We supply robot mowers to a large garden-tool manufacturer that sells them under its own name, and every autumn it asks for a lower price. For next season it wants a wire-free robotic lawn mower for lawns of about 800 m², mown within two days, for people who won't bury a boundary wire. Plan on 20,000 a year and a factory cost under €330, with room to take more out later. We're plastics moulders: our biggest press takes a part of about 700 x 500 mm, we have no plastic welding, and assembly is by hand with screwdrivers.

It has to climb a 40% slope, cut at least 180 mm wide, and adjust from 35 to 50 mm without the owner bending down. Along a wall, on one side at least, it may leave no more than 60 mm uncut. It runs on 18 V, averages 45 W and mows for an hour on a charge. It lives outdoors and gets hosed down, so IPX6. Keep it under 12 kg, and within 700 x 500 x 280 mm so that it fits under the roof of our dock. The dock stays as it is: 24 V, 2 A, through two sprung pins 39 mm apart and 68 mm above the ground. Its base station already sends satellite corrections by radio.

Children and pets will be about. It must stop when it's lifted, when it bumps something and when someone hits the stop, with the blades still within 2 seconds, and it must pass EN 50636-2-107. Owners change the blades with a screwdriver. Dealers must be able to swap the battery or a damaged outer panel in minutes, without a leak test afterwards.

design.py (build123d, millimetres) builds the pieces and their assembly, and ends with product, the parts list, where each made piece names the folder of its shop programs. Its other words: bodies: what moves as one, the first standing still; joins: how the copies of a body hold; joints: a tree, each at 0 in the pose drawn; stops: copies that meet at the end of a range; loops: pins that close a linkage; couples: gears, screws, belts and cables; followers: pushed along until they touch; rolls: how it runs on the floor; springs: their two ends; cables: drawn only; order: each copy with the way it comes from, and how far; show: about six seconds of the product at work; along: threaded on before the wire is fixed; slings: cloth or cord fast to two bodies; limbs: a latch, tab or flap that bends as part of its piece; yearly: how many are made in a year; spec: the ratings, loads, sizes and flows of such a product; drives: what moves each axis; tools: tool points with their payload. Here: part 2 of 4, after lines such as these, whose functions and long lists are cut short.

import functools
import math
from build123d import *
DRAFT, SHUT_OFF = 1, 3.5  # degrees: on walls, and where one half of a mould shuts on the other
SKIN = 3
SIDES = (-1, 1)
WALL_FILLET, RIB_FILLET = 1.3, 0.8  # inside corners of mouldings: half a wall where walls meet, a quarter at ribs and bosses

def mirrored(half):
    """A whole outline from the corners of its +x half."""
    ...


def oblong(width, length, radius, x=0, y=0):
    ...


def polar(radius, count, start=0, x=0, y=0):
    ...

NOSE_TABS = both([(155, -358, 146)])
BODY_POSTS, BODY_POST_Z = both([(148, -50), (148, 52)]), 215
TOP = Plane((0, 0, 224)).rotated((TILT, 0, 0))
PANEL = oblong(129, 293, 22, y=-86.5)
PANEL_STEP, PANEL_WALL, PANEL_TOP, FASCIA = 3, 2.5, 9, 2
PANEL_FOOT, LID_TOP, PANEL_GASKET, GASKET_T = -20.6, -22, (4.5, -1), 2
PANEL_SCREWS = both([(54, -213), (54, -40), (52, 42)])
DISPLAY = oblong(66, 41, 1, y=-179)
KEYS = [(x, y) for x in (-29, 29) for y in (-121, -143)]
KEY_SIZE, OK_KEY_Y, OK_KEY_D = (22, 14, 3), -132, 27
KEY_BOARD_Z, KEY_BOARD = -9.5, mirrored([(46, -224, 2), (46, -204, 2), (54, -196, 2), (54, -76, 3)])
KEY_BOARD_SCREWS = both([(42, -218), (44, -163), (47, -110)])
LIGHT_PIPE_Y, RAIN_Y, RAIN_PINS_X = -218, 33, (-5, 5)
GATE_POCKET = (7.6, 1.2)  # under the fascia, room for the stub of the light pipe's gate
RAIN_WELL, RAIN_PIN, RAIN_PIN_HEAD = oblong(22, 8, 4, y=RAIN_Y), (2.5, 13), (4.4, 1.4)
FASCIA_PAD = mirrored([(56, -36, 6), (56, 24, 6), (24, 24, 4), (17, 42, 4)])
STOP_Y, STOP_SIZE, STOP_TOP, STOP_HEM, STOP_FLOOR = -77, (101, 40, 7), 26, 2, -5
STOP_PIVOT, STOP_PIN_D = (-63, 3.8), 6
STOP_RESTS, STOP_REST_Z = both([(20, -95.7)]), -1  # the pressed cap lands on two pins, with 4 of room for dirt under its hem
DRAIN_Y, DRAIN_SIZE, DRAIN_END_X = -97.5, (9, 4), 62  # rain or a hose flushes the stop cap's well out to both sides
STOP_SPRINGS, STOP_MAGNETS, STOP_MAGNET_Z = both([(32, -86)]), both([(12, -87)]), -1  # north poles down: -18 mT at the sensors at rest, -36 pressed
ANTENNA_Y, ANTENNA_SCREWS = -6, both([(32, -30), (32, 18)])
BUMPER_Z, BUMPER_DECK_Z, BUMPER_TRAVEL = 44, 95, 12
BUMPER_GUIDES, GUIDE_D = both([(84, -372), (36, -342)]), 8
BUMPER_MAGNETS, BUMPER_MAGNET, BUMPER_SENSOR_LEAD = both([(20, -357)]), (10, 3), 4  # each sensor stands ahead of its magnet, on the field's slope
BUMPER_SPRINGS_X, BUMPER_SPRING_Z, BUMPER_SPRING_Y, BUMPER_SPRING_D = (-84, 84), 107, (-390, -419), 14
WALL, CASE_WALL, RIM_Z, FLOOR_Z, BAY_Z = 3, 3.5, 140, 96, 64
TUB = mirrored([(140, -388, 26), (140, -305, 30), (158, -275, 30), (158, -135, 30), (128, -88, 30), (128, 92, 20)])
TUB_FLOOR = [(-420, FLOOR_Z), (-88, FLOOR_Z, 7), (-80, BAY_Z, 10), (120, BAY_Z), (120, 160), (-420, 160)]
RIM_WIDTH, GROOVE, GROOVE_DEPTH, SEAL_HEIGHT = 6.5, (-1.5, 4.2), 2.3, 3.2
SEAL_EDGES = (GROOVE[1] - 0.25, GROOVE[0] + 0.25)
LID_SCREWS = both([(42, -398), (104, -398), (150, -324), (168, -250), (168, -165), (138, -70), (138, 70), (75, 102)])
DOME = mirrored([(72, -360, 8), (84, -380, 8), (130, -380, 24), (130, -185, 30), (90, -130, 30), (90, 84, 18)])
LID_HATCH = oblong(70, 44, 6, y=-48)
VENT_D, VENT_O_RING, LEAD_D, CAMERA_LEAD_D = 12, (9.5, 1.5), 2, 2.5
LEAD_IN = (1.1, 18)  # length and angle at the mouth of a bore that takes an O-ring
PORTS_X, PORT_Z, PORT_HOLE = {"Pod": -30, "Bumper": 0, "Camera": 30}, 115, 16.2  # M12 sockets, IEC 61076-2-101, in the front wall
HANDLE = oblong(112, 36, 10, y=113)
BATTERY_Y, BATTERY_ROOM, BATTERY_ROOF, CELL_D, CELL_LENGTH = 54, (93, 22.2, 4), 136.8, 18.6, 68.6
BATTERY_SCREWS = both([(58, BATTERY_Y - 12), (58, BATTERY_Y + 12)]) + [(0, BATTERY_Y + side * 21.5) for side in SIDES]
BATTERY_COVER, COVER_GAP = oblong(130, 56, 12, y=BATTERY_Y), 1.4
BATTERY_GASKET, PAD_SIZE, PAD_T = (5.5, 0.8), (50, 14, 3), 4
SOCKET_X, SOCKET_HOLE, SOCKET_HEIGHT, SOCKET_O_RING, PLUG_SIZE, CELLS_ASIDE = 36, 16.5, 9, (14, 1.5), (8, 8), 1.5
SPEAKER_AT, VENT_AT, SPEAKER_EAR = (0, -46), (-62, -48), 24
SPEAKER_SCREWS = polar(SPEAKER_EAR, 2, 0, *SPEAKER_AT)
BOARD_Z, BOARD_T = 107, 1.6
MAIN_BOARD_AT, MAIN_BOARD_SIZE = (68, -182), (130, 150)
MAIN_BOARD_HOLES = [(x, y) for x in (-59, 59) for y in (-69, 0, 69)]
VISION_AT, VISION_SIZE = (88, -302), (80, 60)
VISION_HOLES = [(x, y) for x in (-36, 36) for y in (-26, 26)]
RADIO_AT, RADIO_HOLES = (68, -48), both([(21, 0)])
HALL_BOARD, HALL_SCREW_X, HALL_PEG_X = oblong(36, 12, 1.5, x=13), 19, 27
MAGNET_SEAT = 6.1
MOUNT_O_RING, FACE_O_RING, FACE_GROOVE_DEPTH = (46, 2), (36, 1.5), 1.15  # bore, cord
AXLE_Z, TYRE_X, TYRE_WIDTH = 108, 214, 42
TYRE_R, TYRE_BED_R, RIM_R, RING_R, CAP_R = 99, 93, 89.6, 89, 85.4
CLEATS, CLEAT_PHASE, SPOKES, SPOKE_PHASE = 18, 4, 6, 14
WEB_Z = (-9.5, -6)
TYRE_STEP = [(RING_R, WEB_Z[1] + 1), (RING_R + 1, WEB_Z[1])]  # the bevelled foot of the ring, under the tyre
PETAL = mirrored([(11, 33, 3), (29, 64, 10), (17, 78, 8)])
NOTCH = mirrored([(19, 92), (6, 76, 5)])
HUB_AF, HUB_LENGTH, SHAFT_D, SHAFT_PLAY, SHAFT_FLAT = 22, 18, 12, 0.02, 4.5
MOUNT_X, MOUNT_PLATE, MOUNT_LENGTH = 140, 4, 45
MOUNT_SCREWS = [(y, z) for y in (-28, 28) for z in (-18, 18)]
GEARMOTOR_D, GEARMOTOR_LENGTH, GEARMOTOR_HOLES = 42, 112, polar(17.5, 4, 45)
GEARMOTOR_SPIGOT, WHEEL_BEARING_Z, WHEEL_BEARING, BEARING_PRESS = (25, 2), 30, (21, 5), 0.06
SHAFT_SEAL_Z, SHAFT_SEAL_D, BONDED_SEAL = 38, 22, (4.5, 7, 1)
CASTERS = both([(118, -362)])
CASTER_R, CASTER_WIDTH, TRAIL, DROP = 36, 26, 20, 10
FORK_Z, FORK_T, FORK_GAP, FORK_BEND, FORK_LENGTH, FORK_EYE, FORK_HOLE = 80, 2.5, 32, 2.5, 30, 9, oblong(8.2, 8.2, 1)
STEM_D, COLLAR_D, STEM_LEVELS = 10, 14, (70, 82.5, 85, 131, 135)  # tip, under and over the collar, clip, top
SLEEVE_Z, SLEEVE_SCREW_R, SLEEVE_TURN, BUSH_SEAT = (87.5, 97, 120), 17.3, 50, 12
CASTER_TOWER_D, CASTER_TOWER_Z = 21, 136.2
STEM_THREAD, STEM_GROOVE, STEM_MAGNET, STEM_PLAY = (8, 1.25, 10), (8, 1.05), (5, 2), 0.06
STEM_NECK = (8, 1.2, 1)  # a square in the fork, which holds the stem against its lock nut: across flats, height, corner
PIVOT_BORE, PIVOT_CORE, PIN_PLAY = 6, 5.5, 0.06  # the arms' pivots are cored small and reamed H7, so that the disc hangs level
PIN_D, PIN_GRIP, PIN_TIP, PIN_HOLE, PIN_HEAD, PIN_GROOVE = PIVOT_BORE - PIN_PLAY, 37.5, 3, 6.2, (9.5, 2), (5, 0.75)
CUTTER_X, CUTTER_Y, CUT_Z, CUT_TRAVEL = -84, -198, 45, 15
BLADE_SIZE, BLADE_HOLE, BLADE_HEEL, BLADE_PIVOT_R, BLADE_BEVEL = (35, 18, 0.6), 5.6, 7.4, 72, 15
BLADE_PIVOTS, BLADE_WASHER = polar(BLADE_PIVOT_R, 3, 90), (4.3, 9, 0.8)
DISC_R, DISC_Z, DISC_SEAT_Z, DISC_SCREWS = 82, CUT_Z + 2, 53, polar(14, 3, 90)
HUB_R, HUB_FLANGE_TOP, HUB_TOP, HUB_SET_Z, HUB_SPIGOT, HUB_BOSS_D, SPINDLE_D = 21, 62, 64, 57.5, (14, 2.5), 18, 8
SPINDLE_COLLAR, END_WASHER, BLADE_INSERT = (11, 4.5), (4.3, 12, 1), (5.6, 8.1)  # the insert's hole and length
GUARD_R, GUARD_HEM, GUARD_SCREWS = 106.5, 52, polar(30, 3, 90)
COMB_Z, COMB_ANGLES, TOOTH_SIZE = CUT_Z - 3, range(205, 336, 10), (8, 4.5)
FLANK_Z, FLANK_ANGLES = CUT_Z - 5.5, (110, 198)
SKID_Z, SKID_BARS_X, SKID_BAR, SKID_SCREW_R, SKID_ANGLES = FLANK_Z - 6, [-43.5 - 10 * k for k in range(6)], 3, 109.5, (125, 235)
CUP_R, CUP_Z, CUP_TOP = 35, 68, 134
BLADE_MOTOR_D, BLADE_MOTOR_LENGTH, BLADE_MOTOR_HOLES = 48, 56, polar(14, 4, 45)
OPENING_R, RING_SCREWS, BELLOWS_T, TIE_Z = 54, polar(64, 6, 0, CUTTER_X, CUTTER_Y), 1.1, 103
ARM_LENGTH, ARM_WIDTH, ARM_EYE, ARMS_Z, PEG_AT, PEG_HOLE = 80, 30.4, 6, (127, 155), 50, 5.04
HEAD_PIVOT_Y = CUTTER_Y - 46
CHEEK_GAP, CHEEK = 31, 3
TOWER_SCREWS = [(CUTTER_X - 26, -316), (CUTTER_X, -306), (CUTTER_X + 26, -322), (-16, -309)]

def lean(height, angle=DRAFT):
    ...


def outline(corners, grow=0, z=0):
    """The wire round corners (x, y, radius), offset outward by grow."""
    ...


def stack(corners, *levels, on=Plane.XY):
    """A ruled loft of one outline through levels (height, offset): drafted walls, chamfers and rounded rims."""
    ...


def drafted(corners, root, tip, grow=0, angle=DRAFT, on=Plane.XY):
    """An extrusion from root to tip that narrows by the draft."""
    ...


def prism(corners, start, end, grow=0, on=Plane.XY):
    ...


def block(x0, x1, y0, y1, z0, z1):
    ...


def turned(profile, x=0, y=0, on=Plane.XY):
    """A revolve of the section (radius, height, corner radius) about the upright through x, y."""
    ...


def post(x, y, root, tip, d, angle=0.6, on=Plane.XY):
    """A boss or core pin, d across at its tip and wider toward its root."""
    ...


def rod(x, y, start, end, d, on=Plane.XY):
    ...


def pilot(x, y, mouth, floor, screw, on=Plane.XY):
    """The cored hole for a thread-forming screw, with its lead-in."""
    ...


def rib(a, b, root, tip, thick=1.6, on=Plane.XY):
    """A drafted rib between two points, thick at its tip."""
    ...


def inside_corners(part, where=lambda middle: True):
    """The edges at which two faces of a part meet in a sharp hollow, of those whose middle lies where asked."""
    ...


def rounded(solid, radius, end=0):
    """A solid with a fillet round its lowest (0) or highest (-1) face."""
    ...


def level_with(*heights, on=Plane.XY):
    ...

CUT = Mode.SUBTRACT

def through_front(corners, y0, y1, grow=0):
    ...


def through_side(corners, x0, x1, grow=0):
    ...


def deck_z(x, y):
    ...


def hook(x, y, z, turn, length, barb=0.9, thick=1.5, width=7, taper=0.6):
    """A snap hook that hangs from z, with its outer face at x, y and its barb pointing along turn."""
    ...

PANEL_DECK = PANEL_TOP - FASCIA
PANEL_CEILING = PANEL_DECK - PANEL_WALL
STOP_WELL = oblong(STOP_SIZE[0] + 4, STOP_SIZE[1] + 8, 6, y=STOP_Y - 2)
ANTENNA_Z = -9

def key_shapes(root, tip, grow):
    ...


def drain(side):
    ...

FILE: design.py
def make_panel_housing():
    step = PANEL_STEP
    with BuildPart() as housing:
        add(stack(PANEL, (PANEL_FOOT, step + 0.4), (3, step), (4.5, step - 1), (4.5, 0.2), (PANEL_TOP - 0.7, 0), (PANEL_TOP, -0.7)))
        add(stack(PANEL, (PANEL_FOOT - 1, step - 2.1), (0, step - 2.5), (2, -2.3), (PANEL_CEILING, -2.5)), mode=CUT)
        fillet(inside_corners(housing.part, level_with(0)), WALL_FILLET)
        add(stack(PANEL, (PANEL_DECK, -2.1), (PANEL_TOP + 1, -2)), mode=CUT)
        add(rounded(drafted(STOP_WELL, PANEL_CEILING + 0.5, STOP_FLOOR - PANEL_WALL, PANEL_WALL), WALL_FILLET + PANEL_WALL))
        fillet(inside_corners(housing.part, lambda p: level_with(PANEL_CEILING)(p) and abs(p.X) < 56 and -110 < p.Y < -50), WALL_FILLET)
        add(drafted(oblong(119, STOP_PIN_D + 5, 2, y=STOP_PIVOT[0]), PANEL_CEILING + 0.5, -1.8))
        add([drafted(oblong(16, DRAIN_SIZE[0] + 5.4, 0, side * (DRAIN_END_X - 4), DRAIN_Y), PANEL_CEILING, STOP_FLOOR - PANEL_WALL) for side in SIDES])
        fillet(inside_corners(housing.part, lambda p: p.Z < 0 and abs(p.X) > 64), WALL_FILLET)
        add([post(x, y, PANEL_CEILING + 0.5, LID_TOP, 7.6) for x, y in PANEL_SCREWS])
        add([post(x, y, PANEL_CEILING + 0.5, KEY_BOARD_Z, 5.8) for x, y in KEY_BOARD_SCREWS] + [post(x, y, PANEL_CEILING + 0.5, ANTENNA_Z, 5.8) for x, y in ANTENNA_SCREWS])
        add([post(x, RAIN_Y, PANEL_CEILING + 0.5, 0, 6.5) for x in RAIN_PINS_X] + [drafted(RAIN_WELL, PANEL_DECK - 0.5, PANEL_TOP + 0.3)])
        add([rib((-63, y), (63, y), PANEL_CEILING + 0.5, -2) for y in (-206,)] + [rib((-62, 27), (62, 27), PANEL_CEILING + 0.5, -4)])
        fillet(inside_corners(housing.part, lambda p: level_with(PANEL_CEILING)(p) and abs(p.X) < 62.5 and -232 < p.Y < 59 and not -120 < p.Y < -50), RIB_FILLET)
        add([rounded(drafted(STOP_WELL, PANEL_DECK + 1, STOP_FLOOR), WALL_FILLET), drafted(oblong(115, STOP_PIN_D + 0.4, 0.5, y=STOP_PIVOT[0]), PANEL_DECK + 1, STOP_PIVOT[1] - STOP_PIN_D / 2 - 0.1)], mode=CUT)
        add([drafted(oblong(16, DRAIN_SIZE[0] + 1, 0.3, side * (DRAIN_END_X - 8), DRAIN_Y), PANEL_DECK + 1, STOP_FLOOR) for side in SIDES] + [drain(side) for side in SIDES], mode=CUT)
        add([post(x, y, STOP_FLOOR - 0.5, STOP_FLOOR + 4, 5.6) for x, y in STOP_SPRINGS] + [post(x, y, STOP_FLOOR - 0.5, STOP_REST_Z, 3.2) for x, y in STOP_RESTS])
        add([post(x, y, STOP_FLOOR + 5, STOP_FLOOR, 2.4) for x, y in STOP_SPRINGS], mode=CUT)
        add([*key_shapes(PANEL_DECK + 1, 3, 0.5), prism(DISPLAY, 3, PANEL_DECK + 1, -2.5), rod(0, LIGHT_PIPE_Y, 3, PANEL_DECK + 1, 4.1)], mode=CUT)
        add([pilot(x, y, LID_TOP, PANEL_CEILING - 0.5, 3.5) for x, y in PANEL_SCREWS], mode=CUT)
        add([pilot(x, y, KEY_BOARD_Z, PANEL_CEILING - 0.5, 2.9) for x, y in KEY_BOARD_SCREWS] + [pilot(x, y, ANTENNA_Z, PANEL_CEILING - 0.5, 2.9) for x, y in ANTENNA_SCREWS], mode=CUT)
        add([rod(x, RAIN_Y, -1, PANEL_TOP + 1, RAIN_PIN[0] + 0.05) for x in RAIN_PINS_X], mode=CUT)
    return housing.part


def make_fascia():
    with BuildPart() as fascia:
        add(drafted(PANEL, PANEL_DECK, PANEL_TOP, -2.4))
        add(stack(FASCIA_PAD, (PANEL_TOP - 0.3, 3), (PANEL_TOP + 1.5, -1)))
        add([*key_shapes(PANEL_TOP + 1, 6, 0.3), prism(DISPLAY, 6, 12, 0.15), prism(RAIN_WELL, 6, 12, 0.3), rod(0, LIGHT_PIPE_Y, 6, 12, 6.2)], mode=CUT)
        add([prism(oblong(*STOP_SIZE, y=STOP_Y + 0.5), 6, 12, 1.6), post(0, LIGHT_PIPE_Y, 6, PANEL_DECK + GATE_POCKET[1], GATE_POCKET[0], 3)], mode=CUT)
    return fascia.part


def make_display_window():
    with BuildPart() as window:
        with BuildSketch():
            add(Face(outline(DISPLAY)))
        extrude(amount=FASCIA)
    return window.part


def make_display():
    with BuildPart() as display:
        add(prism(DISPLAY, PANEL_CEILING - 5, PANEL_CEILING, 2))
    return display.part


def make_light_pipe():
    with BuildPart() as pipe:
        add(turned([(0, FASCIA), (2.9, FASCIA), (3, 0), (2, 0), (1.8, -13), (0, -13)]))
    return pipe.part


def make_rain_pin():
    (d, length), (head, height) = RAIN_PIN, RAIN_PIN_HEAD
    with BuildPart() as pin:
        add(turned([(0, height), (head / 2, height, 0.5), (head / 2, 0), (d / 2, 0), (d / 2, 0.3 - length), (d / 2 - 0.3, -length), (0, -length)]))
    return pin.part


SWITCH_HEIGHT, KEY_TRAVEL = 5, 0.5
KEY_MAT, KEY_RIM, KEY_SQUEEZE = oblong(88, 42, 4, y=OK_KEY_Y), 1.8, 0.45
KEY_SEAT_Z = PANEL_CEILING - KEY_RIM


def make_key_mat():
    with BuildPart() as mat:
        add(drafted(KEY_MAT, KEY_SEAT_Z, PANEL_CEILING + KEY_SQUEEZE))
        add(drafted(KEY_MAT, PANEL_CEILING + 1, PANEL_CEILING, -KEY_RIM), mode=CUT)
        add(key_shapes(PANEL_CEILING, PANEL_TOP + 0.3, -0.1))
        add(drafted(KEY_MAT, KEY_SEAT_Z - 1, PANEL_CEILING - 1, -KEY_RIM), mode=CUT)
        add(key_shapes(PANEL_CEILING - 2, PANEL_TOP - 2, -2), mode=CUT)
        add([post(x, y, PANEL_TOP - 1, KEY_BOARD_Z + SWITCH_HEIGHT + KEY_TRAVEL / 2, 4.5) for x, y in [*KEYS, (0, OK_KEY_Y)]])
    return mat.part


def make_key_frame():
    """It stands on the key board and squeezes the mat's rim against the housing, as far as its own lip allows."""
    with BuildPart() as frame:
        add(drafted(KEY_MAT, KEY_BOARD_Z, PANEL_CEILING, 1.45, 0.6))
        add(drafted(KEY_MAT, KEY_BOARD_Z - 1, KEY_SEAT_Z + 1, 0.15 - KEY_RIM, 0.6), mode=CUT)
        add(drafted(KEY_MAT, PANEL_CEILING + 1, KEY_SEAT_Z, 0.3), mode=CUT)
    return frame.part


def make_stop_cap():
    plan, ceiling = oblong(*STOP_SIZE, y=STOP_Y), STOP_TOP - 2.4
    with BuildPart() as cap:
        add(stack(plan, (STOP_HEM, -0.1), (STOP_PIVOT[1], 0), (STOP_TOP - 3.5, -1), (STOP_TOP - 1, -2), (STOP_TOP, -4.5)))
        add(stack(plan, (STOP_HEM - 1, -2.2), (ceiling - 2, -3.3), (ceiling, -5)), mode=CUT)
        add([rod(*STOP_PIVOT, side * 49, side * 56.8, STOP_PIN_D, on=Plane.YZ) for side in SIDES])
        add([block(x - 6, x + 6, STOP_Y - 22.6, STOP_Y - 19, STOP_PIVOT[1], PANEL_DECK) for x in (-30, 30)])
        add([post(x, y, ceiling + 1, ceiling - 4, 5.6) for x, y in STOP_SPRINGS] + [post(x, y, ceiling + 1, STOP_MAGNET_Z, 9) for x, y in STOP_MAGNETS])
        add([post(x, y, ceiling - 5, ceiling, 2.4) for x, y in STOP_SPRINGS] + [post(x, y, STOP_MAGNET_Z + 2, ceiling, 4.4) for x, y in STOP_MAGNETS], mode=CUT)
        add([rod(x, y, STOP_MAGNET_Z - 1, STOP_MAGNET_Z + 3, MAGNET_SEAT) for x, y in STOP_MAGNETS], mode=CUT)
    return cap.part


def ring_of(corners, outer, inner, thick):
    with BuildPart() as ring:
        with BuildSketch():
            add(Face(outline(corners, outer)))
            add(Face(outline(corners, inner)), mode=CUT)
        extrude(amount=thick)
    return ring.part


def make_panel_gasket():
    return ring_of(PANEL, *PANEL_GASKET, GASKET_T)


def bare_board(corners, holes):
    with BuildPart() as board:
        with BuildSketch():
            add(Face(outline(corners)))
            for x, y, d in holes:
                with Locations((x, y)):
                    Circle(d / 2, mode=CUT)
        extrude(amount=BOARD_T)
    return board.part


def make_key_board():
    return bare_board(KEY_BOARD, [(x, y, 3.2) for x, y in KEY_BOARD_SCREWS])


def make_main_board():
    return bare_board(oblong(*MAIN_BOARD_SIZE, 3), [(x, y, 3.2) for x, y in MAIN_BOARD_HOLES])


def make_hall_board():
    return bare_board(HALL_BOARD, [(HALL_SCREW_X, 0, 3.2), (HALL_PEG_X, 0, 2.2)])


def make_antenna():
    """Its board lies under z = 0, the stacked patch stands on it and the receiver's can hangs below."""
    with BuildPart() as antenna:
        add([prism(oblong(72, 56, 3), -BOARD_T, 0), prism(oblong(45, 45, 4), 0, 6), prism(oblong(36, 36, 4), 6, 10), prism(oblong(40, 34, 1), -5.6, -BOARD_T)])
        add([rod(x, y - ANTENNA_Y, -3, 1, 3.2) for x, y in ANTENNA_SCREWS], mode=CUT)
    return antenna.part


def make_radio():
    with BuildPart() as radio:
        add([prism(oblong(50, 24, 2), 0, BOARD_T), prism(oblong(26, 18, 1, x=-3), BOARD_T, 5), rod(13.5, 0, BOARD_T, 30, 6)])
        add([rod(x, y, -1, 3, 3.2) for x, y in RADIO_HOLES], mode=CUT)
    return radio.part


def make_vision_module():
    with BuildPart() as module:
        add([prism(oblong(*VISION_SIZE, 3), 0, BOARD_T), prism(oblong(56, 44, 1), BOARD_T, 6), prism(oblong(60, 46, 1), 6, 9)])
        add([block(x - 0.8, x + 0.8, -23, 23, 9, 30) for x in range(-27, 28, 6)])
        add([block(-22 + 16 * k, -12 + 16 * k, -29, -24.5, BOARD_T, 6) for k in range(3)] + [block(-10, 10, 24.5, 29, BOARD_T, 6)])
        add([rod(x, y, -1, 3, 3.2) for x, y in VISION_HOLES], mode=CUT)
    return module.part


# ---------------------------------------------------------------- chassis
FLOOR_TOP, BAY_TOP = FLOOR_Z + CASE_WALL, BAY_Z + CASE_WALL
SLEEVE_SCREWS = [(math.copysign(abs(x) + dx, x), y + dy) for x, y in CASTERS for dx, dy in polar(SLEEVE_SCREW_R, 2, SLEEVE_TURN)]
HALL_SEATS = [*((x, y, 90 + math.copysign(75, x), RIM_Z) for x, y in CASTERS), *((x, y - BUMPER_SENSOR_LEAD, 90, FLOOR_TOP + 7) for x, y in BUMPER_MAGNETS)]  # sensor, turn, height
RADIO_Z = BAY_TOP + 10
PORT_Y = TUB[0][1] + lean(RIM_Z - PORT_Z) + CASE_WALL  # the wall's inner face


def along(x, y, turn, distance):
    return x + distance * math.cos(math.radians(turn)), y + distance * math.sin(math.radians(turn))


@functools.cache
def tub_form(inside):
    walls = stack(TUB, (BAY_Z - 10, -lean(RIM_Z - BAY_Z + 10) - inside), (RIM_Z + inside, lean(inside) - inside))
    form = walls & through_side(TUB_FLOOR, -200, 200, -inside)
    floor_edges = [e for e in form.edges() if e.bounding_box().max.Z < FLOOR_TOP + 0.5 and not (e.bounding_box().size.X > 240 and -100 < e.center().Y < -60)]
    return form.fillet(5.5 - inside, floor_edges)


def rim_ears(top, bottom):
    """What the tub's rim and the lid have round their screws."""
    return [post(x, y, top, bottom, 9) for x, y in LID_SCREWS] + [drafted(oblong(20, 13, 5, x - math.copysign(4, x), y), top, top + math.copysign(WALL, bottom - top)) for x, y, _ in NOSE_TABS]


def board_bosses():
    """x, y, floor and top of every boss that carries a board."""
    return [*((MAIN_BOARD_AT[0] + x, MAIN_BOARD_AT[1] + y, FLOOR_TOP, BOARD_Z) for x, y in MAIN_BOARD_HOLES),
            *((VISION_AT[0] + x, VISION_AT[1] + y, FLOOR_TOP, BOARD_Z) for x, y in VISION_HOLES),
            *((RADIO_AT[0] + x, RADIO_AT[1] + y, BAY_TOP, RADIO_Z) for x, y in RADIO_HOLES),
            *((*along(x, y, turn, HALL_SCREW_X), FLOOR_TOP, z) for x, y, turn, z in HALL_SEATS)]


def motor_holes(depth=122):
    return [post(0, AXLE_Z, side * (MOUNT_X + 1), side * depth, GEARMOTOR_D + 2.4, on=Plane.YZ) for side in SIDES]


def port_holes(reach=395):
    return [post(x, PORT_Z, reach, -PORT_Y - 1, PORT_HOLE, 0.6, Plane.XZ) for x in PORTS_X.values()]


def face_groove(x, y, z):
    """The groove for the O-ring under the speaker and under the blade motor."""
    inner, outer = FACE_O_RING[0] / 2 - 0.2, FACE_O_RING[0] / 2 + FACE_O_RING[1] + 0.35
    return turned([(inner, z - FACE_GROOVE_DEPTH), (outer, z - FACE_GROOVE_DEPTH), (outer, z + 1), (inner, z + 1)], x, y)


def sealing_bore(x, y, mouth, end, d):
    """A bore that an O-ring enters from below, through a lead-in with rounded edges (ISO 3601-2)."""
    length, angle = LEAD_IN
    r, wide = d / 2, d / 2 + lean(length, angle)
    return turned([(0, mouth - 1), (wide + 0.5, mouth - 1), (wide + 0.5, mouth), (wide, mouth, 0.2), (r, mouth + length, 1), (r, end), (0, end)], x, y)


TUB_RIBS = [((-6, -258), (-6, -96)), ((26, -345), (100, -345)), ((-130, -112), (-6, -112)), ((-136, -290), (-70, -290))]
KEELS = [*(((x, -318), (x, -86)) for x in (30, 70, 110)), *(((30, y), (132, y)) for y in (-310, -255, -200, -145))]


def make_tub():
    room, back = oblong(*BATTERY_ROOM, y=BATTERY_Y), TUB[5][1] + RIM_WIDTH
    with BuildPart() as tub:
        add(tub_form(0))
        add(stack(TUB, (RIM_Z - 6, RIM_WIDTH - 0.1), (RIM_Z, RIM_WIDTH)))
        fillet(inside_corners(tub.part), WALL_FILLET)
        rimmed = tub.part
        add(block(-MOUNT_X, MOUNT_X, -24, 24, RIM_Z - 8, RIM_Z - 4.4) - tub_form(0), mode=CUT)
        add(rim_ears(RIM_Z, RIM_Z - 14))
        add(drafted(HANDLE, RIM_Z, RIM_Z - 24))
        ramp = through_side([(back - 1, RIM_Z - 6), (back, RIM_Z - 6), (back + 6, RIM_Z - 2), (back - 1, RIM_Z - 2)], -60, 60)  # the handle's roof tapers into the rim
        add(rounded(drafted(oblong(106, 37, 7, y=110), RIM_Z - 25, RIM_Z - WALL, angle=1.5), WALL_FILLET, -1) - rimmed - ramp, mode=CUT)
        for side in SIDES:
            add(post(0, AXLE_Z, side * 126, side * MOUNT_X, GEARMOTOR_D + 9.8, on=Plane.YZ))
            add([post(y, AXLE_Z + z, side * 126, side * MOUNT_X, 8.6, on=Plane.YZ) for y, z in MOUNT_SCREWS])
        add([rib(a, b, FLOOR_Z + 1, FLOOR_Z - 12, 2) for a, b in KEELS])
        fillet(inside_corners(tub.part, lambda p: p.Y < 35 and p.Z < RIM_Z - 9), RIB_FILLET)
        seat, r = -BUMPER_SPRING_Y[0], BUMPER_SPRING_D / 2
        add([turned([(0, seat - 4), (r + 0.5, seat - 4), (r + 0.4, seat), (r - 1.8, seat), (r - 2.1, seat + 8), (0, seat + 8)], x, BUMPER_SPRING_Z, Plane.XZ) for x in BUMPER_SPRINGS_X])
        add([post(x, BUMPER_SPRING_Z, seat + 9, seat - 2.5, 5.5, on=Plane.XZ) for x in BUMPER_SPRINGS_X], mode=CUT)
        add(tub_form(CASE_WALL), mode=CUT)
        add(stack(TUB, (RIM_Z - GROOVE_DEPTH, GROOVE[1] - 0.05), (RIM_Z + 1, GROOVE[1])) - stack(TUB, (RIM_Z - GROOVE_DEPTH - 1, GROOVE[0] + 0.05), (RIM_Z + 2, GROOVE[0])), mode=CUT)
        # battery box, caster towers and floor ribs
        add(drafted(room, BAY_TOP - 1, BATTERY_ROOF + WALL, 2.5 + lean(70, 0.6), 0.6))
        add([post(x, y, FLOOR_TOP - 1, CASTER_TOWER_Z + 2.5, CASTER_TOWER_D + 5) for x, y in CASTERS])
        fillet(inside_corners(tub.part, level_with(BAY_TOP, FLOOR_TOP)), WALL_FILLET)
        add([rib(a, b, FLOOR_TOP - 1, FLOOR_TOP + 5, 2) for a, b in TUB_RIBS])
        fillet(inside_corners(tub.part, lambda p: FLOOR_Z < p.Z < FLOOR_TOP + 4 and -350 < p.Y < -80), RIB_FILLET)
        # bosses
        add([post(x, y, BAY_Z + 1, BAY_Z - 7.5, 6) for x, y in SPEAKER_SCREWS])
        add([post(x, y, BAY_TOP - 1, BAY_Z + 14, 8.4) for x, y in BATTERY_SCREWS])
        add([post(x, y, FLOOR_TOP - 1, FLOOR_Z + 13, 8.4) for x, y in SLEEVE_SCREWS])
        add([post(x, y, FLOOR_TOP + 7, BUMPER_DECK_Z - SKIN - 0.3, GUIDE_D - 0.1) for x, y in BUMPER_GUIDES])
        add([post(x, y, FLOOR_Z + 1, CUP_Z + CUT_TRAVEL, 7) for x, y in RING_SCREWS] + [post(x, y, FLOOR_Z + 1, FLOOR_Z - 10, 8.4) for x, y in TOWER_SCREWS])
        add([post(x, y, floor - 1, top, 6) for x, y, floor, top in board_bosses()])
        fillet(inside_corners(tub.part, lambda p: level_with(BAY_Z, BAY_TOP, FLOOR_Z)(p) or level_with(FLOOR_TOP)(p) and (p.Y > -335 or abs(p.X) < 25 or p.Y < -370 and abs(p.X) < 90)), RIB_FILLET)
        for x, y, turn, z in HALL_SEATS:
            add([post(*along(x, y, turn, HALL_PEG_X), FLOOR_TOP - 1, z, 3.6), post(*along(x, y, turn, HALL_PEG_X), z, z + 2.5, 2)])
        add([rib(along(x, y, turn, CASTER_TOWER_D / 2 + 1), along(x, y, turn, HALL_PEG_X), FLOOR_TOP - 1, CASTER_TOWER_Z, 1.4) for x, y, turn, _ in HALL_SEATS[:2]])
        # rooms and holes
        add([post(*along(x, y, turn, HALL_SCREW_X), FLOOR_Z - 1, z - 20, 3.2) for x, y, turn, z in HALL_SEATS[:2]], mode=CUT)
        add(rounded(drafted(room, BAY_Z - 1, BATTERY_ROOF, lean(74, 0.6), 0.6), WALL_FILLET, -1), mode=CUT)
        add([rounded(post(x, y, FLOOR_Z - 1, CASTER_TOWER_Z, CASTER_TOWER_D), WALL_FILLET, -1) for x, y in CASTERS], mode=CUT)
        add([*(pilot(x, y, BAY_TOP, BAY_Z - 5.8, 2.9) for x, y in SPEAKER_SCREWS), *(rod(x, y, BAY_Z - 1, BAY_TOP + 1, 3) for x, y in [SPEAKER_AT, *polar(6, 6, 0, *SPEAKER_AT), *polar(12.5, 12, 0, *SPEAKER_AT)])], mode=CUT)
        add([rod(CUTTER_X, CUTTER_Y, FLOOR_Z - 1, FLOOR_TOP + 1, 2 * OPENING_R), sealing_bore(*VENT_AT, BAY_Z, BAY_TOP + 1, VENT_D), sealing_bore(SOCKET_X, BATTERY_Y, BATTERY_ROOF, RIM_Z + 2, SOCKET_HOLE)], mode=CUT)
        add([*motor_holes(), *port_holes(), face_groove(*SPEAKER_AT, BAY_TOP), *(rod(x, y, RIM_Z - 4, RIM_Z + 1, 4.6) for x, y, _ in NOSE_TABS)], mode=CUT)
        add([pilot(x, y, RIM_Z, RIM_Z - 12, 4.2) for x, y in LID_SCREWS] + [pilot(x, y, BAY_Z, BAY_Z + 12, 4.2) for x, y in BATTERY_SCREWS], mode=CUT)
        add([pilot(x, y, FLOOR_Z, FLOOR_Z + 11, 4.2) for x, y in SLEEVE_SCREWS] + [pilot(x, y, BUMPER_DECK_Z - SKIN - 0.3, FLOOR_TOP + 5.3, 4.2) for x, y in BUMPER_GUIDES], mode=CUT)
        add([pilot(x, y, FLOOR_TOP, CUP_Z + CUT_TRAVEL + 2, 3.5) for x, y in RING_SCREWS] + [pilot(x, y, FLOOR_TOP, FLOOR_Z - 8, 4.2) for x, y in TOWER_SCREWS], mode=CUT)
        add([pilot(x, y, top, max(floor - 1, top - 16) - 0.6 * (top - floor < 8), 2.9) for x, y, floor, top in board_bosses()], mode=CUT)
        add([pilot(y, AXLE_Z + z, side * MOUNT_X, side * 127.5, 4.2, Plane.YZ) for y, z in MOUNT_SCREWS for side in SIDES], mode=CUT)
    return tub.part


def make_main_seal():
    return ring_of(TUB, *SEAL_EDGES, SEAL_HEIGHT)


def under_top(level):
    return TOP.location * block(-200, 200, -420, 160, -120, level)


def make_lid():
    plate = RIM_Z + WALL
    with BuildPart() as lid:
        add(drafted(TUB, RIM_Z, plate, RIM_WIDTH))
        add(rim_ears(RIM_Z, plate))
        add([drafted(oblong(30, 22, 10, x - math.copysign(4, x), y), RIM_Z, plate) for x, y in BODY_POSTS])
        dome = drafted(DOME, RIM_Z + 1, 215, angle=1.5) & under_top(LID_TOP)
        add(dome.fillet(5.5, dome.faces().sort_by(Axis.Z)[-1].edges()))
        room = drafted(DOME, RIM_Z - 1, 215, 0.05 - CASE_WALL, 1.5) & under_top(LID_TOP - CASE_WALL)
        add(room.fillet(2, room.faces().sort_by(Axis.Z)[-1].edges()), mode=CUT)
        add([post(x, y, RIM_Z + 1, BODY_POST_Z, 14.6) for x, y in BODY_POSTS])
        fillet(inside_corners(lid.part, level_with(plate)), WALL_FILLET)
        add([rib((-w, y), (w, y), deck_z(0, y) + LID_TOP - 1.5, deck_z(0, y) + LID_TOP - 12, 2) for y, w in ((-345, 126), (-305, 126), (-265, 126), (-200, 126), (-105, 86), (0, 86))])
        fillet(inside_corners(lid.part, lambda p: p.Z > deck_z(0, p.Y) + LID_TOP - 11.5), RIB_FILLET)
        add([post(x, y, RIM_Z - 1, BODY_POST_Z - WALL, 9.6) for x, y in BODY_POSTS], mode=CUT)
        add([rod(x, y, RIM_Z - 1, plate + 1, 4.6) for x, y, *_ in LID_SCREWS + NOSE_TABS] + [rod(x, y, BODY_POST_Z - 4, BODY_POST_Z + 1, 4.6) for x, y in BODY_POSTS], mode=CUT)
        add(prism(LID_HATCH, 190, 215), mode=CUT)
        add([rod(*tuple(TOP.from_local_coords((x, y, LID_TOP - WALL / 2)))[:2], 180, 215, 4.2) for x, y in PANEL_SCREWS], mode=CUT)
    return lid.part


BATTERY_Z = BAY_Z + 1.4


def make_battery():
    with BuildPart() as battery:
        with BuildSketch():
            with GridLocations(CELL_D - 0.2, 0, 5, 1):
                Circle(CELL_D / 2)
            Rectangle(4 * CELL_D, CELL_D - 4)
            with Locations((0, CELL_D / 2 + 0.5)):
                Rectangle(4 * CELL_D, 5)
        extrude(amount=CELL_LENGTH)
        add(rod(SOCKET_X, CELLS_ASIDE, CELL_LENGTH, CELL_LENGTH + PLUG_SIZE[1], PLUG_SIZE[0]))
    return battery.part


def make_battery_socket():
    """Its lead and plug go up through the hole first; it snaps into the roof of the battery box, and the pack's plug finds it as the pack goes in."""
    r, bore, root = SOCKET_HOLE / 2 - 0.05, PLUG_SIZE[0] / 2 + 0.2, SOCKET_O_RING[0] / 2 + 0.05
    with BuildPart() as socket:
        add(turned([(bore + 1, -1.5), (r + 1.5, -1.5), (r + 1.5, 0), (r, 0), (r, 0.5), (root, 0.5), (root, WALL - 0.5), (r, WALL - 0.5), (r, WALL), (r + 0.6, WALL), (r - 0.5, WALL + 3),
                    (r - 0.5, SOCKET_HEIGHT), (0, SOCKET_HEIGHT), (0, PLUG_SIZE[1] - 2), (bore, PLUG_SIZE[1] - 2), (bore, -0.5)]))
    return socket.part


def make_battery_pad():
    with BuildPart() as pad:
        with BuildSketch():
            RectangleRounded(*PAD_SIZE)
        extrude(amount=PAD_T)
    return pad.part


def make_battery_gasket():
    return ring_of(oblong(*BATTERY_ROOM, y=BATTERY_Y), *BATTERY_GASKET, GASKET_T)


def make_battery_cover():
    top, room = BAY_Z - COVER_GAP, oblong(*BATTERY_ROOM, y=BATTERY_Y)
    with BuildPart() as cover:
        add(stack(BATTERY_COVER, (top - WALL, -1), (top - WALL + 1, -0.05), (top, 0)))
        add([post(x, y, top - 1, BAY_Z, 8.4) for x, y in BATTERY_SCREWS])
        add(drafted(room, top - 1, top + 2.4, 0.55) - drafted(room, top + 3, top - 2, -1.2))
        add([rod(x, y, top - 4, BAY_Z + 1, 4.6) for x, y in BATTERY_SCREWS], mode=CUT)
    return cover.part


def make_speaker():
    with BuildPart() as speaker:
        add(turned([(0, -1.2), (17.4, -0.7), (17.4, 0), (20, 0), (20, -1.6), (16.3, -3), (8.5, -3), (8.5, -5.5), (0, -5.5)]))
        add([prism(oblong(10, 8, 3, side * (SPEAKER_EAR - 1)), 0, -1.6) for side in SIDES])
        add([rod(side * SPEAKER_EAR, 0, 1, -3, 3.2) for side in SIDES], mode=CUT)
    return speaker.part


def make_vent():
    r, root = VENT_D / 2, VENT_O_RING[0] / 2 + 0.05
    with BuildPart() as vent:
        add(turned([(0, 5), (r + 2, 5, 1.5), (r + 2, 0), (r, 0), (r, -0.75), (root, -0.75), (root, 0.75 - CASE_WALL), (r, 0.75 - CASE_WALL), (r, -CASE_WALL), (r + 0.6, -CASE_WALL), (r - 0.5, -6.5),
                    (3.5, -6.5), (3.5, 2), (0, 2)]))
    return vent.part


PORT_THREAD, PORT_NOSE, PORT_TAIL, PORT_NUT, PORT_O_RING = (16, 1.5), 10, 12, (19, 3), (16, 1.5)
PLUG_THREAD, PLUG_BOOT = (12, 1, 8.5), (26.5, 24)  # the boot's axis lies this far from the wall, and it is this long


def make_port_socket():
    """Built about the wall's inner face, on which the O-ring in its flange seals; z points outward."""
    r, bore = PORT_THREAD[0] / 2, PLUG_THREAD[0] / 2
    with BuildPart() as socket:
        add(turned([(0, -PORT_TAIL), (6, -PORT_TAIL, 1), (6, -3), (r + 3, -3), (r + 3, 0), (r + 2, 0), (r + 2, -FACE_GROOVE_DEPTH), (r, -FACE_GROOVE_DEPTH),
                    (r, PORT_NOSE - 0.8), (r - 0.8, PORT_NOSE), (bore, PORT_NOSE), (bore, 1), (4.1, 1), (4.1, PORT_NOSE - 1), (0, PORT_NOSE - 1)]))
    return socket.part


def make_port_plug():
    """It is moulded onto its leads, which leave along x; its ring is screwed in by hand."""
    r, tip, (axis, length) = PLUG_THREAD[0] / 2, PORT_NOSE - PLUG_THREAD[2], PLUG_BOOT
    with BuildPart() as plug:
        add(turned([(4.3, tip), (r, tip), (r, PORT_NOSE), (7.5, PORT_NOSE), (7.5, PORT_NOSE + 9), (6.5, PORT_NOSE + 9), (6.5, axis + 6.5, 4), (0, axis + 6.5), (0, PORT_NOSE - 0.5), (4.3, PORT_NOSE - 0.5)]))
        add(post(0, axis, 0, length, 8.5, 2.5, Plane.YZ))
    return plug.part


# ---------------------------------------------------------------- drive, built along the axle with z outward
SHAFT_END = TYRE_X + WEB_Z[0] - MOUNT_X - 0.5
SHAFT_SHOULDER = SHAFT_END + 0.5 - HUB_LENGTH
HOOK_R, HOOK_CATCH = 76.2, WEB_Z[0] - 7


def make_gearmotor():
    r, (spigot, height) = GEARMOTOR_D / 2, GEARMOTOR_SPIGOT
    with BuildPart() as case:
        add(turned([(6.2, height), (spigot / 2 - 0.3, height), (spigot / 2 - 0.01, height - 0.3), (spigot / 2 - 0.01, 0), (r - 0.5, 0), (r, -0.5), (r, -51), (r - 1, -51), (r - 1, -53), (r, -53), (r, -102), (r - 1.5, -102), (r - 1.5, -GEARMOTOR_LENGTH, 2), (0, -GEARMOTOR_LENGTH), (0, -18.5), (6.2, -18.5)]))
        add([rod(x, y, 1, -9, 4) for x, y in GEARMOTOR_HOLES], mode=CUT)
    return case.part

def make_gearmotor_shaft():
    r = (SHAFT_D - SHAFT_PLAY) / 2
    with BuildPart() as shaft:
        add(turned([(0, -18), (r, -18), (r, SHAFT_END - 1), (r - 1, SHAFT_END), (3, SHAFT_END), (3, SHAFT_END - 15), (0, SHAFT_END - 15)]))
        add(block(SHAFT_FLAT, 7, -7, 7, SHAFT_SHOULDER, SHAFT_END + 1), mode=CUT)
    return shaft.part


def make_motor_mount():
    """The gearbox's own bearing and one more near the wheel carry the shaft. The seats of spigot and bearing are bored in one set-up.
    The bearing is pressed by its outer ring onto its shoulder; the shaft slides through it, and the seal goes on last."""
    pilot_r, depth, seat, seal = GEARMOTOR_SPIGOT[0] / 2, GEARMOTOR_SPIGOT[1] + 0.5, (WHEEL_BEARING[0] - BEARING_PRESS) / 2, SHAFT_SEAL_D / 2
    mouth, shoulder = WHEEL_BEARING_Z - 0.5, WHEEL_BEARING_Z + WHEEL_BEARING[1]
    with BuildPart() as mount:
        add(drafted(oblong(70, 56, 14), 0, MOUNT_PLATE))
        add(post(0, 0, 1, MOUNT_LENGTH, 26.2))
        with PolarLocations(0, 4):
            add(through_front([(12, 1), (26, 1), (26, MOUNT_PLATE + 2), (12.5, MOUNT_LENGTH - 4), (12, MOUNT_LENGTH - 4)], -3, 3) & drafted(oblong(60, 3.2, 0), 0, MOUNT_LENGTH, angle=0.6))
        fillet(inside_corners(mount.part), WALL_FILLET)
        add([post(x, y, MOUNT_PLATE + 2, MOUNT_PLATE, BONDED_SEAL[1] + 0.3, 2) for x, y in GEARMOTOR_HOLES], mode=CUT)
        add(turned([(0, -1), (pilot_r + 0.4, -1), (pilot_r + 0.4, 0), (pilot_r, 0.4), (pilot_r, depth), (seat + 0.8, depth), (seat + 0.4, mouth - 0.4), (seat, mouth), (seat, shoulder), (9.5, shoulder),
                    (9.5, SHAFT_SEAL_Z), (seal, SHAFT_SEAL_Z), (seal, MOUNT_LENGTH - 0.4), (seal + 0.5, MOUNT_LENGTH + 0.1), (0, MOUNT_LENGTH + 0.1)]), mode=CUT)
        add(turned([(22.7, -1), (25.4, -1), (25.4, 1.5), (22.7, 1.5)]), mode=CUT)
        add([post(x, y, MOUNT_PLATE + 1, -1, 4.5) for x, y in GEARMOTOR_HOLES + MOUNT_SCREWS], mode=CUT)
    return mount.part


def tube(bore, outside, length):
    with BuildPart() as ring:
        with BuildSketch():
            Circle(outside / 2)
            Circle(bore / 2, mode=CUT)
        extrude(amount=length)
    return ring.part


def o_ring(bore, cord):
    with BuildPart() as ring:
        Torus((bore + cord) / 2, cord / 2)
    return ring.part


def make_shaft_seal():
    with BuildPart() as seal:
        add(turned([(6.8, 0), (11, 0), (11, 7), (9.8, 7), (9.8, 1.3), (8.2, 1.3), (8.2, 6), (6.8, 6), (6, 4.8), (6.8, 3)]))
    return seal.part


def hub_bore(reach=1):
    return rod(0, 0, -reach, HUB_LENGTH + reach, SHAFT_D + 0.06) - block(SHAFT_FLAT + 0.03, 8, -8, 8, -2 * reach, HUB_LENGTH + 2 * reach)


def hexagon(across, radius):
    return [(x, y, radius) for x, y in polar(across / math.sqrt(3), 6)]


def make_wheel_hub():
    with BuildPart() as hub:
        add(prism(hexagon(HUB_AF, 1), 0, HUB_LENGTH))
        add(hub_bore(), mode=CUT)
    return hub.part


def make_wheel():
    inner, outer = WEB_Z
    with BuildPart() as wheel:
        add(turned([(3.3, outer), (CAP_R + 0.5, outer, 0.5), (CAP_R + 0.7, 0, 0.6), (RING_R - 0.1, 0), *TYRE_STEP, (TYRE_BED_R, outer), (TYRE_BED_R - 0.4, -TYRE_WIDTH),
                    (RIM_R - 0.3, -TYRE_WIDTH), (RIM_R - 0.7, inner), (3.3, inner)]))
        add(drafted(hexagon(HUB_AF + 7.6, 4), inner + 1, inner - HUB_LENGTH))
        add(turned([(50, inner + 1), (52.8, inner + 1), (52.6, inner - 15), (50.2, inner - 15)]))
        with PolarLocations(0, 2 * SPOKES, 15):
            add(rib((14.5, 0), (RIM_R + 0.5, 0), inner + 1, inner - 16, 2.2))
        fillet(inside_corners(wheel.part, lambda p: p.Z > inner - 15), RIB_FILLET)
        with PolarLocations(0, SPOKES):
            add(rib((HOOK_R + 1.35, -6), (HOOK_R + 1.35, 6), inner + 1, HOOK_CATCH, 2))
        add(stack(hexagon(HUB_AF, 1), (inner, -0.02), (inner - HUB_LENGTH + 1, 0.16), (inner - HUB_LENGTH - 0.1, 0.6)), mode=CUT)
        add(rod(0, 0, inner - 1, outer + 1, 6.6), mode=CUT)
        with PolarLocations(0, SPOKES):
            add(stack(oblong(3.6, 8.4, 0.5, HOOK_R - 1.6), (outer + 1, 0.1), (HOOK_CATCH - 1, 0.22)), mode=CUT)
    return wheel.part


CLEAT_ROOT, CLEAT_TIP = 8.5, 4.5


def make_tyre():
    middle = -TYRE_WIDTH / 2
    cleat = [(TYRE_R - 2, -CLEAT_ROOT / 2 - 0.4), (AXLE_Z, -CLEAT_TIP / 2, 1), (AXLE_Z, CLEAT_TIP / 2, 1), (TYRE_R - 2, CLEAT_ROOT / 2 + 0.4)]
    with BuildPart() as tyre:
        with PolarLocations(0, CLEATS):
            add(stack(cleat, (middle, 0), (-1.5, -0.3), (0, -0.8)))
        with PolarLocations(0, CLEATS, 180 / CLEATS):
            add(stack(cleat, (middle, 0), (1.5 - TYRE_WIDTH, -0.3), (-TYRE_WIDTH, -0.8)))
        add(turned([(RING_R - 0.1, 0), (TYRE_R - 0.2, 0), (TYRE_R + 0.2, middle), (TYRE_R - 0.2, -TYRE_WIDTH), (TYRE_BED_R - 0.4, -TYRE_WIDTH), (TYRE_BED_R, WEB_Z[1]), *TYRE_STEP[::-1]]))
    return tyre.part


CAP_WALL, PETAL_FLOOR, CAP_TOP, CAP_BOSS_R = 2.2, -3.6, 6, 29
CAP_HOOK_LENGTH, CAP_HOOK_WIDTH = WEB_Z[1] - HOOK_CATCH + 0.1, 8


def make_wheel_cap():
    seat, w = WEB_Z[1], CAP_WALL
    petal, notch = ([(y, x, *r) for x, y, *r in corners] for corners in (PETAL, NOTCH))
    with BuildPart() as cap:
        add(turned([(0, seat), (CAP_R, seat), (CAP_R - 0.2, 0.6, 1.2), (CAP_BOSS_R + 3, 3), (CAP_BOSS_R, CAP_TOP, 1.5), (0, CAP_TOP)]))
        hollow = turned([(0, seat - 1), (CAP_R - w, seat - 1), (CAP_R - w - 0.2, 0.6 - w), (CAP_BOSS_R + 2, 3 - w), (CAP_BOSS_R - 1, CAP_TOP - w, WALL_FILLET), (0, CAP_TOP - w)])
        pockets = [Rot(0, 0, 360 * (k + 0.5) / SPOKES) * stack(petal, (seat - 2, -0.9), (4, 2.6)) for k in range(SPOKES)]
        notches = [Rot(0, 0, 360 * k / SPOKES) * stack(notch, (seat - 2, 1.8), (4, 3)) for k in range(SPOKES)]
        add(hollow - pockets - notches, mode=CUT)
        fillet(inside_corners(cap.part), RIB_FILLET)
        with PolarLocations(0, SPOKES, 180 / SPOKES):
            add(rounded(stack(petal, (PETAL_FLOOR, -1.8), (4, 0.5)), RIB_FILLET), mode=CUT)
        with PolarLocations(0, SPOKES):
            add(stack(notch, (seat - 1, 0), (4, 1)), mode=CUT)
        with PolarLocations(0, SPOKES):
            add(hook(HOOK_R, 0, seat, 0, CAP_HOOK_LENGTH, 1.1, 1.5, CAP_HOOK_WIDTH, SHUT_OFF))
    return cap.part


# ---------------------------------------------------------------- casters, built about the swivel with the ground at z = 0
FORK_LEG = [(-FORK_LENGTH / 2, FORK_Z - FORK_BEND), (-FORK_LENGTH / 2, FORK_Z - 9, 6), (TRAIL - 7, CASTER_R - FORK_EYE, 8), (TRAIL + FORK_EYE + 3, CASTER_R - FORK_EYE, 8), (FORK_LENGTH / 2, FORK_Z - 9, 6), (FORK_LENGTH / 2, FORK_Z - FORK_BEND)]


def make_caster_fork():
    half, t, low = FORK_GAP / 2, FORK_T, FORK_Z - FORK_BEND - 0.01
    with BuildPart() as fork:
        add(through_front(mirrored([(half, low), (half, FORK_Z, FORK_BEND)])[::-1] + mirrored([(half + t, low), (half + t, FORK_Z + t, FORK_BEND + t)]), -FORK_LENGTH / 2, FORK_LENGTH / 2))
        add([through_side(FORK_LEG, side * half, side * (half + t)) for side in SIDES])
        add([prism(FORK_HOLE, FORK_Z - 1, FORK_Z + 4), rod(TRAIL, CASTER_R, -25, 25, PIN_HOLE, on=Plane.YZ)], mode=CUT)
    return fork.part


def ring_groove(d, z, width):
    return turned([(d / 2, z), (d, z), (d, z + width), (d / 2, z + width)])


def make_caster_stem():
    tip, under, over, clip, top = STEM_LEVELS
    r, collar, shank, (square, height, corner) = (STEM_D - STEM_PLAY) / 2, COLLAR_D / 2, STEM_THREAD[0] / 2, STEM_NECK
    with BuildPart() as stem:
        add(turned([(0, tip), (shank, tip), (shank, under), (collar, under), (collar, over), (r, over), (r, top - 0.5), (r - 0.5, top), (0, top)]))
        add(prism(oblong(square, square, corner), under - height, under))
        add([ring_groove(STEM_GROOVE[0], clip, STEM_GROOVE[1]), rod(0, 0, top - STEM_MAGNET[1], top, STEM_MAGNET[0] + 0.06)], mode=CUT)
    return stem.part


def make_caster_sleeve():
    """The seat of its two bushes is reamed in line after moulding."""
    (low, seat, top), fit = SLEEVE_Z, BUSH_SEAT / 2
    with BuildPart() as sleeve:
        add(turned([(9.4, low), (11.9, low), (12.1, FLOOR_Z - WALL), (14.5, FLOOR_Z - WALL), (14.5, FLOOR_Z), (10.4, FLOOR_Z), (10.3, seat + 2.5), (9.2, seat + 3.5), (8.9, top),
                    (fit + 0.4, top), (fit, top - 0.4), (fit, seat + 0.4), (fit + 0.4, seat), (9.2, seat)]))
        add(prism(oblong(2 * SLEEVE_SCREW_R + 11, 14, 6), FLOOR_Z - WALL, FLOOR_Z) - rod(0, 0, low, top, 23))
        add([rod(x, y, low, top, 4.6) for x, y in polar(SLEEVE_SCREW_R, 2)], mode=CUT)
    return sleeve.part


def make_bush():
    with BuildPart() as bush:
        add(turned([(5.02, 1), (9, 1), (9, 0), (6, 0), (6, -5.2), (5.7, -6), (5.02, -6)]))
    return bush.part


def make_caster_wheel():
    r, w, hub = CASTER_R, CASTER_WIDTH / 2, FORK_GAP / 2 - 0.4
    with BuildPart() as wheel:
        add(turned([(PIN_HOLE / 2, 0), (PIN_HOLE / 2 + 0.15, hub), (5.6, hub), (5.9, 1.2, 0.5), (r - 3.1, 1.2, 0.5), (r - 2.9, w), (r - 1.2, w, 0.6), (r - 0.2, w - 4, 8), (r, 0)]))
        with PolarLocations(0, 6):
            add(rib((5, 0), (r - 2, 0), 1, w - 2, 1.2))
        mirror(about=Plane.XY)
    return wheel.part


def make_pin():
    """The pivot pin of the arms and the casters' axle: its head lies under z = 0."""
    r, (head, height), (groove, width), end = PIN_D / 2, PIN_HEAD, PIN_GROOVE, PIN_GRIP + PIN_TIP
    with BuildPart() as pin:
        add(turned([(0, -height), (head / 2, -height, 0.5), (head / 2, 0), (r, 0), (r, end - 0.5), (r - 0.5, end), (0, end)]))
        add(ring_groove(groove, PIN_GRIP, width), mode=CUT)
    return pin.part


# ---------------------------------------------------------------- cutter, built about its spindle at its height
MOTOR_Z = CUP_Z + WALL
DISC_BOSS_Z, HUB_FACE_Z = DISC_Z + 11, DISC_SEAT_Z - HUB_SPIGOT[1]
SPINDLE_END, END_THREAD = HUB_FACE_Z + 0.5 - MOTOR_Z, 11


def make_blade():
    length, width, t = BLADE_SIZE
    run = t / math.tan(math.radians(BLADE_BEVEL))
    with BuildPart() as blade:
        add(through_side(mirrored([(width / 2, 0), (width / 2 - run, t)]), -BLADE_HEEL, length - BLADE_HEEL))
        add(rod(0, 0, -1, 2, BLADE_HOLE), mode=CUT)
    return blade.part


BLADE_SHOULDER, BLADE_THREAD, BLADE_SCREW_HEAD, BLADE_SCREW_RECESS = (5.2, 1.2), (4, 0.7, 7), (9, 3), (4.4, 1.1, 2)


def cross_recess(size, width):
    return [p for k in range(4) for p in ((v.X, v.Y) for v in (Vector(x, y).rotate(Axis.Z, 90 * k) for x, y in ((size / 2, -width / 2), (size / 2, width / 2), (width / 2, width / 2))))]


def make_blade_screw():
    (head, height), (shoulder, grip), (d, _, length), (size, width, depth) = BLADE_SCREW_HEAD, BLADE_SHOULDER, BLADE_THREAD, BLADE_SCREW_RECESS
    with BuildPart() as screw:
        add(turned([(0, height), (head / 2, height, height / 2), (head / 2, 0), (shoulder / 2, 0), (shoulder / 2, -grip), (d / 2, -grip), (d / 2, -grip - length), (0, -grip - length)]))
        add(prism(cross_recess(size, width), height - depth, height + 1), mode=CUT)
    return screw.part


def make_disc():
    under = DISC_SEAT_Z - WALL
    with BuildPart() as disc:
        add(turned([(7.05, under), (27, under, 10), (52, DISC_Z, 10), (DISC_R, DISC_Z, 1), (DISC_R - 0.1, DISC_Z + 5, 0.8), (DISC_R - 2.5, DISC_Z + 5), (DISC_R - 2.7, DISC_Z + WALL), (52.3, DISC_Z + WALL, 7), (27.3, DISC_SEAT_Z, 13), (7.05, DISC_SEAT_Z)]))
        add([post(x, y, DISC_Z + 1, DISC_BOSS_Z, 12) for x, y in BLADE_PIVOTS])
        with PolarLocations(0, 6, 30):
            add(rib((42, 0), (DISC_R - 1.5, 0), DISC_Z + 2, DISC_Z + 4.8, 2))
        add([rod(x, y, DISC_Z - 1, DISC_Z + BLADE_INSERT[1] + 1, BLADE_INSERT[0]) for x, y in BLADE_PIVOTS], mode=CUT)
        add([rod(x, y, under - 1, DISC_SEAT_Z + 1, 4.5) for x, y in DISC_SCREWS], mode=CUT)
    return disc.part


def make_blade_hub():
    """A screw in the shaft's end clamps it against the shaft's collar; the set screw on the flat carries the torque."""
    bore, spigot, face, boss, c = SPINDLE_D / 2, HUB_SPIGOT[0] / 2, HUB_FACE_Z, HUB_BOSS_D / 2, 0.3
    with BuildPart() as hub:
        add(turned([(bore, face + c), (bore + c, face), (spigot - c, face), (spigot, face + c), (spigot, DISC_SEAT_Z), (HUB_R - c, DISC_SEAT_Z), (HUB_R, DISC_SEAT_Z + c),
                    (HUB_R, HUB_FLANGE_TOP), (boss, HUB_FLANGE_TOP), (boss, HUB_TOP), (bore + c, HUB_TOP), (bore, HUB_TOP - c)]))
        add([*(rod(x, y, face, HUB_TOP, 4) for x, y in DISC_SCREWS), rod(0, HUB_SET_Z, 0, HUB_R + 1, 4, on=Plane.XZ)], mode=CUT)
    return hub.part


def make_blade_motor():
    r = BLADE_MOTOR_D / 2
    with BuildPart() as motor:
        add(turned([(4.2, -2), (9, -2), (9, 0), (r, 0), (r, 6), (r - 0.6, 6), (r - 0.6, BLADE_MOTOR_LENGTH - 8), (r, BLADE_MOTOR_LENGTH - 8), (r, BLADE_MOTOR_LENGTH - 3, 2), (13, BLADE_MOTOR_LENGTH - 3), (13, BLADE_MOTOR_LENGTH, 1), (0, BLADE_MOTOR_LENGTH), (0, 50.5), (4.2, 50.5)]))
        add([rod(x, y, -1, 7, 3) for x, y in BLADE_MOTOR_HOLES], mode=CUT)
    return motor.part


def make_blade_motor_shaft():
    end, seat, r, (collar, height) = SPINDLE_END, HUB_TOP - MOTOR_Z, (SPINDLE_D - 0.03) / 2, SPINDLE_COLLAR
    with BuildPart() as shaft:
        add(turned([(0, end), (r - 0.5, end), (r, end + 0.5), (r, seat), (collar / 2, seat), (collar / 2, seat + height), (r, seat + height), (r, 50), (0, 50)]))
        add(rod(0, 0, end, end + END_THREAD, 4), mode=CUT)
        add(block(-5, 5, -5, -3.5, end - 1, end + 11), mode=CUT)
    return shaft.part


def cheeks(corners, x, root, tip):
    """Two plates of one side view, drafted on their outer and inner faces from root to tip."""
    middle = CHEEK_GAP / 2 + CHEEK / 2
    return [through_side(corners, x + side * middle - 3, x + side * middle + 3) & drafted(oblong(CHEEK, 900, 0, x + side * middle), root, tip, 0, 0.6) for side in SIDES]


CUP_PARTING = ARMS_Z[0] - 7.5


def make_cup(bore=PIVOT_BORE):
    pivot = HEAD_PIVOT_Y - CUTTER_Y
    with BuildPart() as cup:
        add(turned([(0, CUP_Z), (CUP_R - 0.55, CUP_Z, 1.5), (CUP_R, CUP_PARTING), (CUP_R - 0.2, CUP_TOP), (0, CUP_TOP)]))
        add(cheeks([(-26, CUP_PARTING), (pivot - 7, CUP_PARTING), (pivot - 6.5, ARMS_Z[1] + 7, 6), (-36, ARMS_Z[1] + 7, 4), (-27, CUP_TOP - 2)], 0, CUP_PARTING, ARMS_Z[1] + 8))
        add(drafted(oblong(CHEEK_GAP + 3, 3, 0, y=-35.2), CUP_PARTING, ARMS_Z[1] + 4, angle=0.6))
        add(turned([(0, MOTOR_Z), (CUP_R - 3.3, MOTOR_Z, 1), (CUP_R - 2.55, CUP_TOP + 0.01), (CUP_R - 2.5, CUP_TOP + 6), (0, CUP_TOP + 6)]), mode=CUT)
        add([post(x, y, MOTOR_Z - 1, CUP_Z + 13, 6.6) for x, y in GUARD_SCREWS])
        add([rod(0, 0, CUP_Z - 1, MOTOR_Z + 1, 18.1), face_groove(0, 0, MOTOR_Z), *(rod(x, y, CUP_Z - 1, MOTOR_Z + 1, 3.4) for x, y in BLADE_MOTOR_HOLES)], mode=CUT)
        add([pilot(x, y, CUP_Z, CUP_Z + 11, 3.5) for x, y in GUARD_SCREWS] + [rod(pivot, z, -25, 25, bore, on=Plane.YZ) for z in ARMS_Z], mode=CUT)
    return cup.part


SKID_SCREWS, SKID_SEAT_Z = [along(0, 0, turn, SKID_SCREW_R) for turn in SKID_ANGLES], FLANK_Z - 2.8


def make_guard():
    """A wall shuts the blades in on the flank where they run near the hem, and a comb ahead; each tooth is a ramp that lifts the head over a stone."""
    under, r, (width, thick) = CUP_Z - WALL, GUARD_R, TOOTH_SIZE
    flank = [(0, 0), *(along(0, 0, turn, 2 * r) for turn in (FLANK_ANGLES[0], sum(FLANK_ANGLES) / 2, FLANK_ANGLES[1]))]
    tooth = [(r - thick + 0.3, COMB_Z), (r - 3, COMB_Z), (r - 0.05, GUARD_HEM - 2), (r, GUARD_HEM), (r - 1.5, GUARD_HEM + 4), (r - thick, GUARD_HEM + 7)]
    with BuildPart() as guard:
        add(turned([(HUB_R + 1.2, CUP_Z), (r - 13, CUP_Z, 12), (r - 0.2, GUARD_HEM + 6, 8), (r, GUARD_HEM), (r - WALL, GUARD_HEM), (r - 3.2, GUARD_HEM + 4.6, 5), (r - 14, under, 9),
                    (HUB_R + 3.6, under), (HUB_R + 3.4, 58), (HUB_R + 1.4, 58)]))
        add(turned([(r - WALL, GUARD_HEM), (r, GUARD_HEM), (r - 0.2, FLANK_Z), (r - WALL + 0.2, FLANK_Z)]) & drafted(flank, GUARD_HEM + 1, FLANK_Z - 1, angle=2))
        add([Rot(0, 0, turn) * (turned(tooth) & drafted(oblong(20, width, 0, r), GUARD_HEM + 9, COMB_Z - 1, 0.2)) for turn in COMB_ANGLES])
        boss = [(0, FLANK_Z), (3.7, FLANK_Z), (3.9, GUARD_HEM), (3.8, GUARD_HEM + 3), (0, GUARD_HEM + 3)]
        add([turned(boss, x, y) for x, y in SKID_SCREWS] + [Rot(0, 0, turn) * rib((r - 3, 0), (r + 1, 0), GUARD_HEM, COMB_Z, 4) for turn in SKID_ANGLES])
        with PolarLocations(0, 6, 0):
            add(rib((HUB_R + 3, 0), (r - 10, 0), under + 1, under - 4, 2) & turned([(0, 50), (r - 6, 50), (r - 6, under - 4), (r - 14, under + 1), (0, under + 1)]))
        add([rod(x, y, under - 1, CUP_Z + 1, 3.9) for x, y in GUARD_SCREWS] + [pilot(x, y, FLANK_Z, GUARD_HEM + 0.5, 3.5) for x, y in SKID_SCREWS], mode=CUT)
    return guard.part
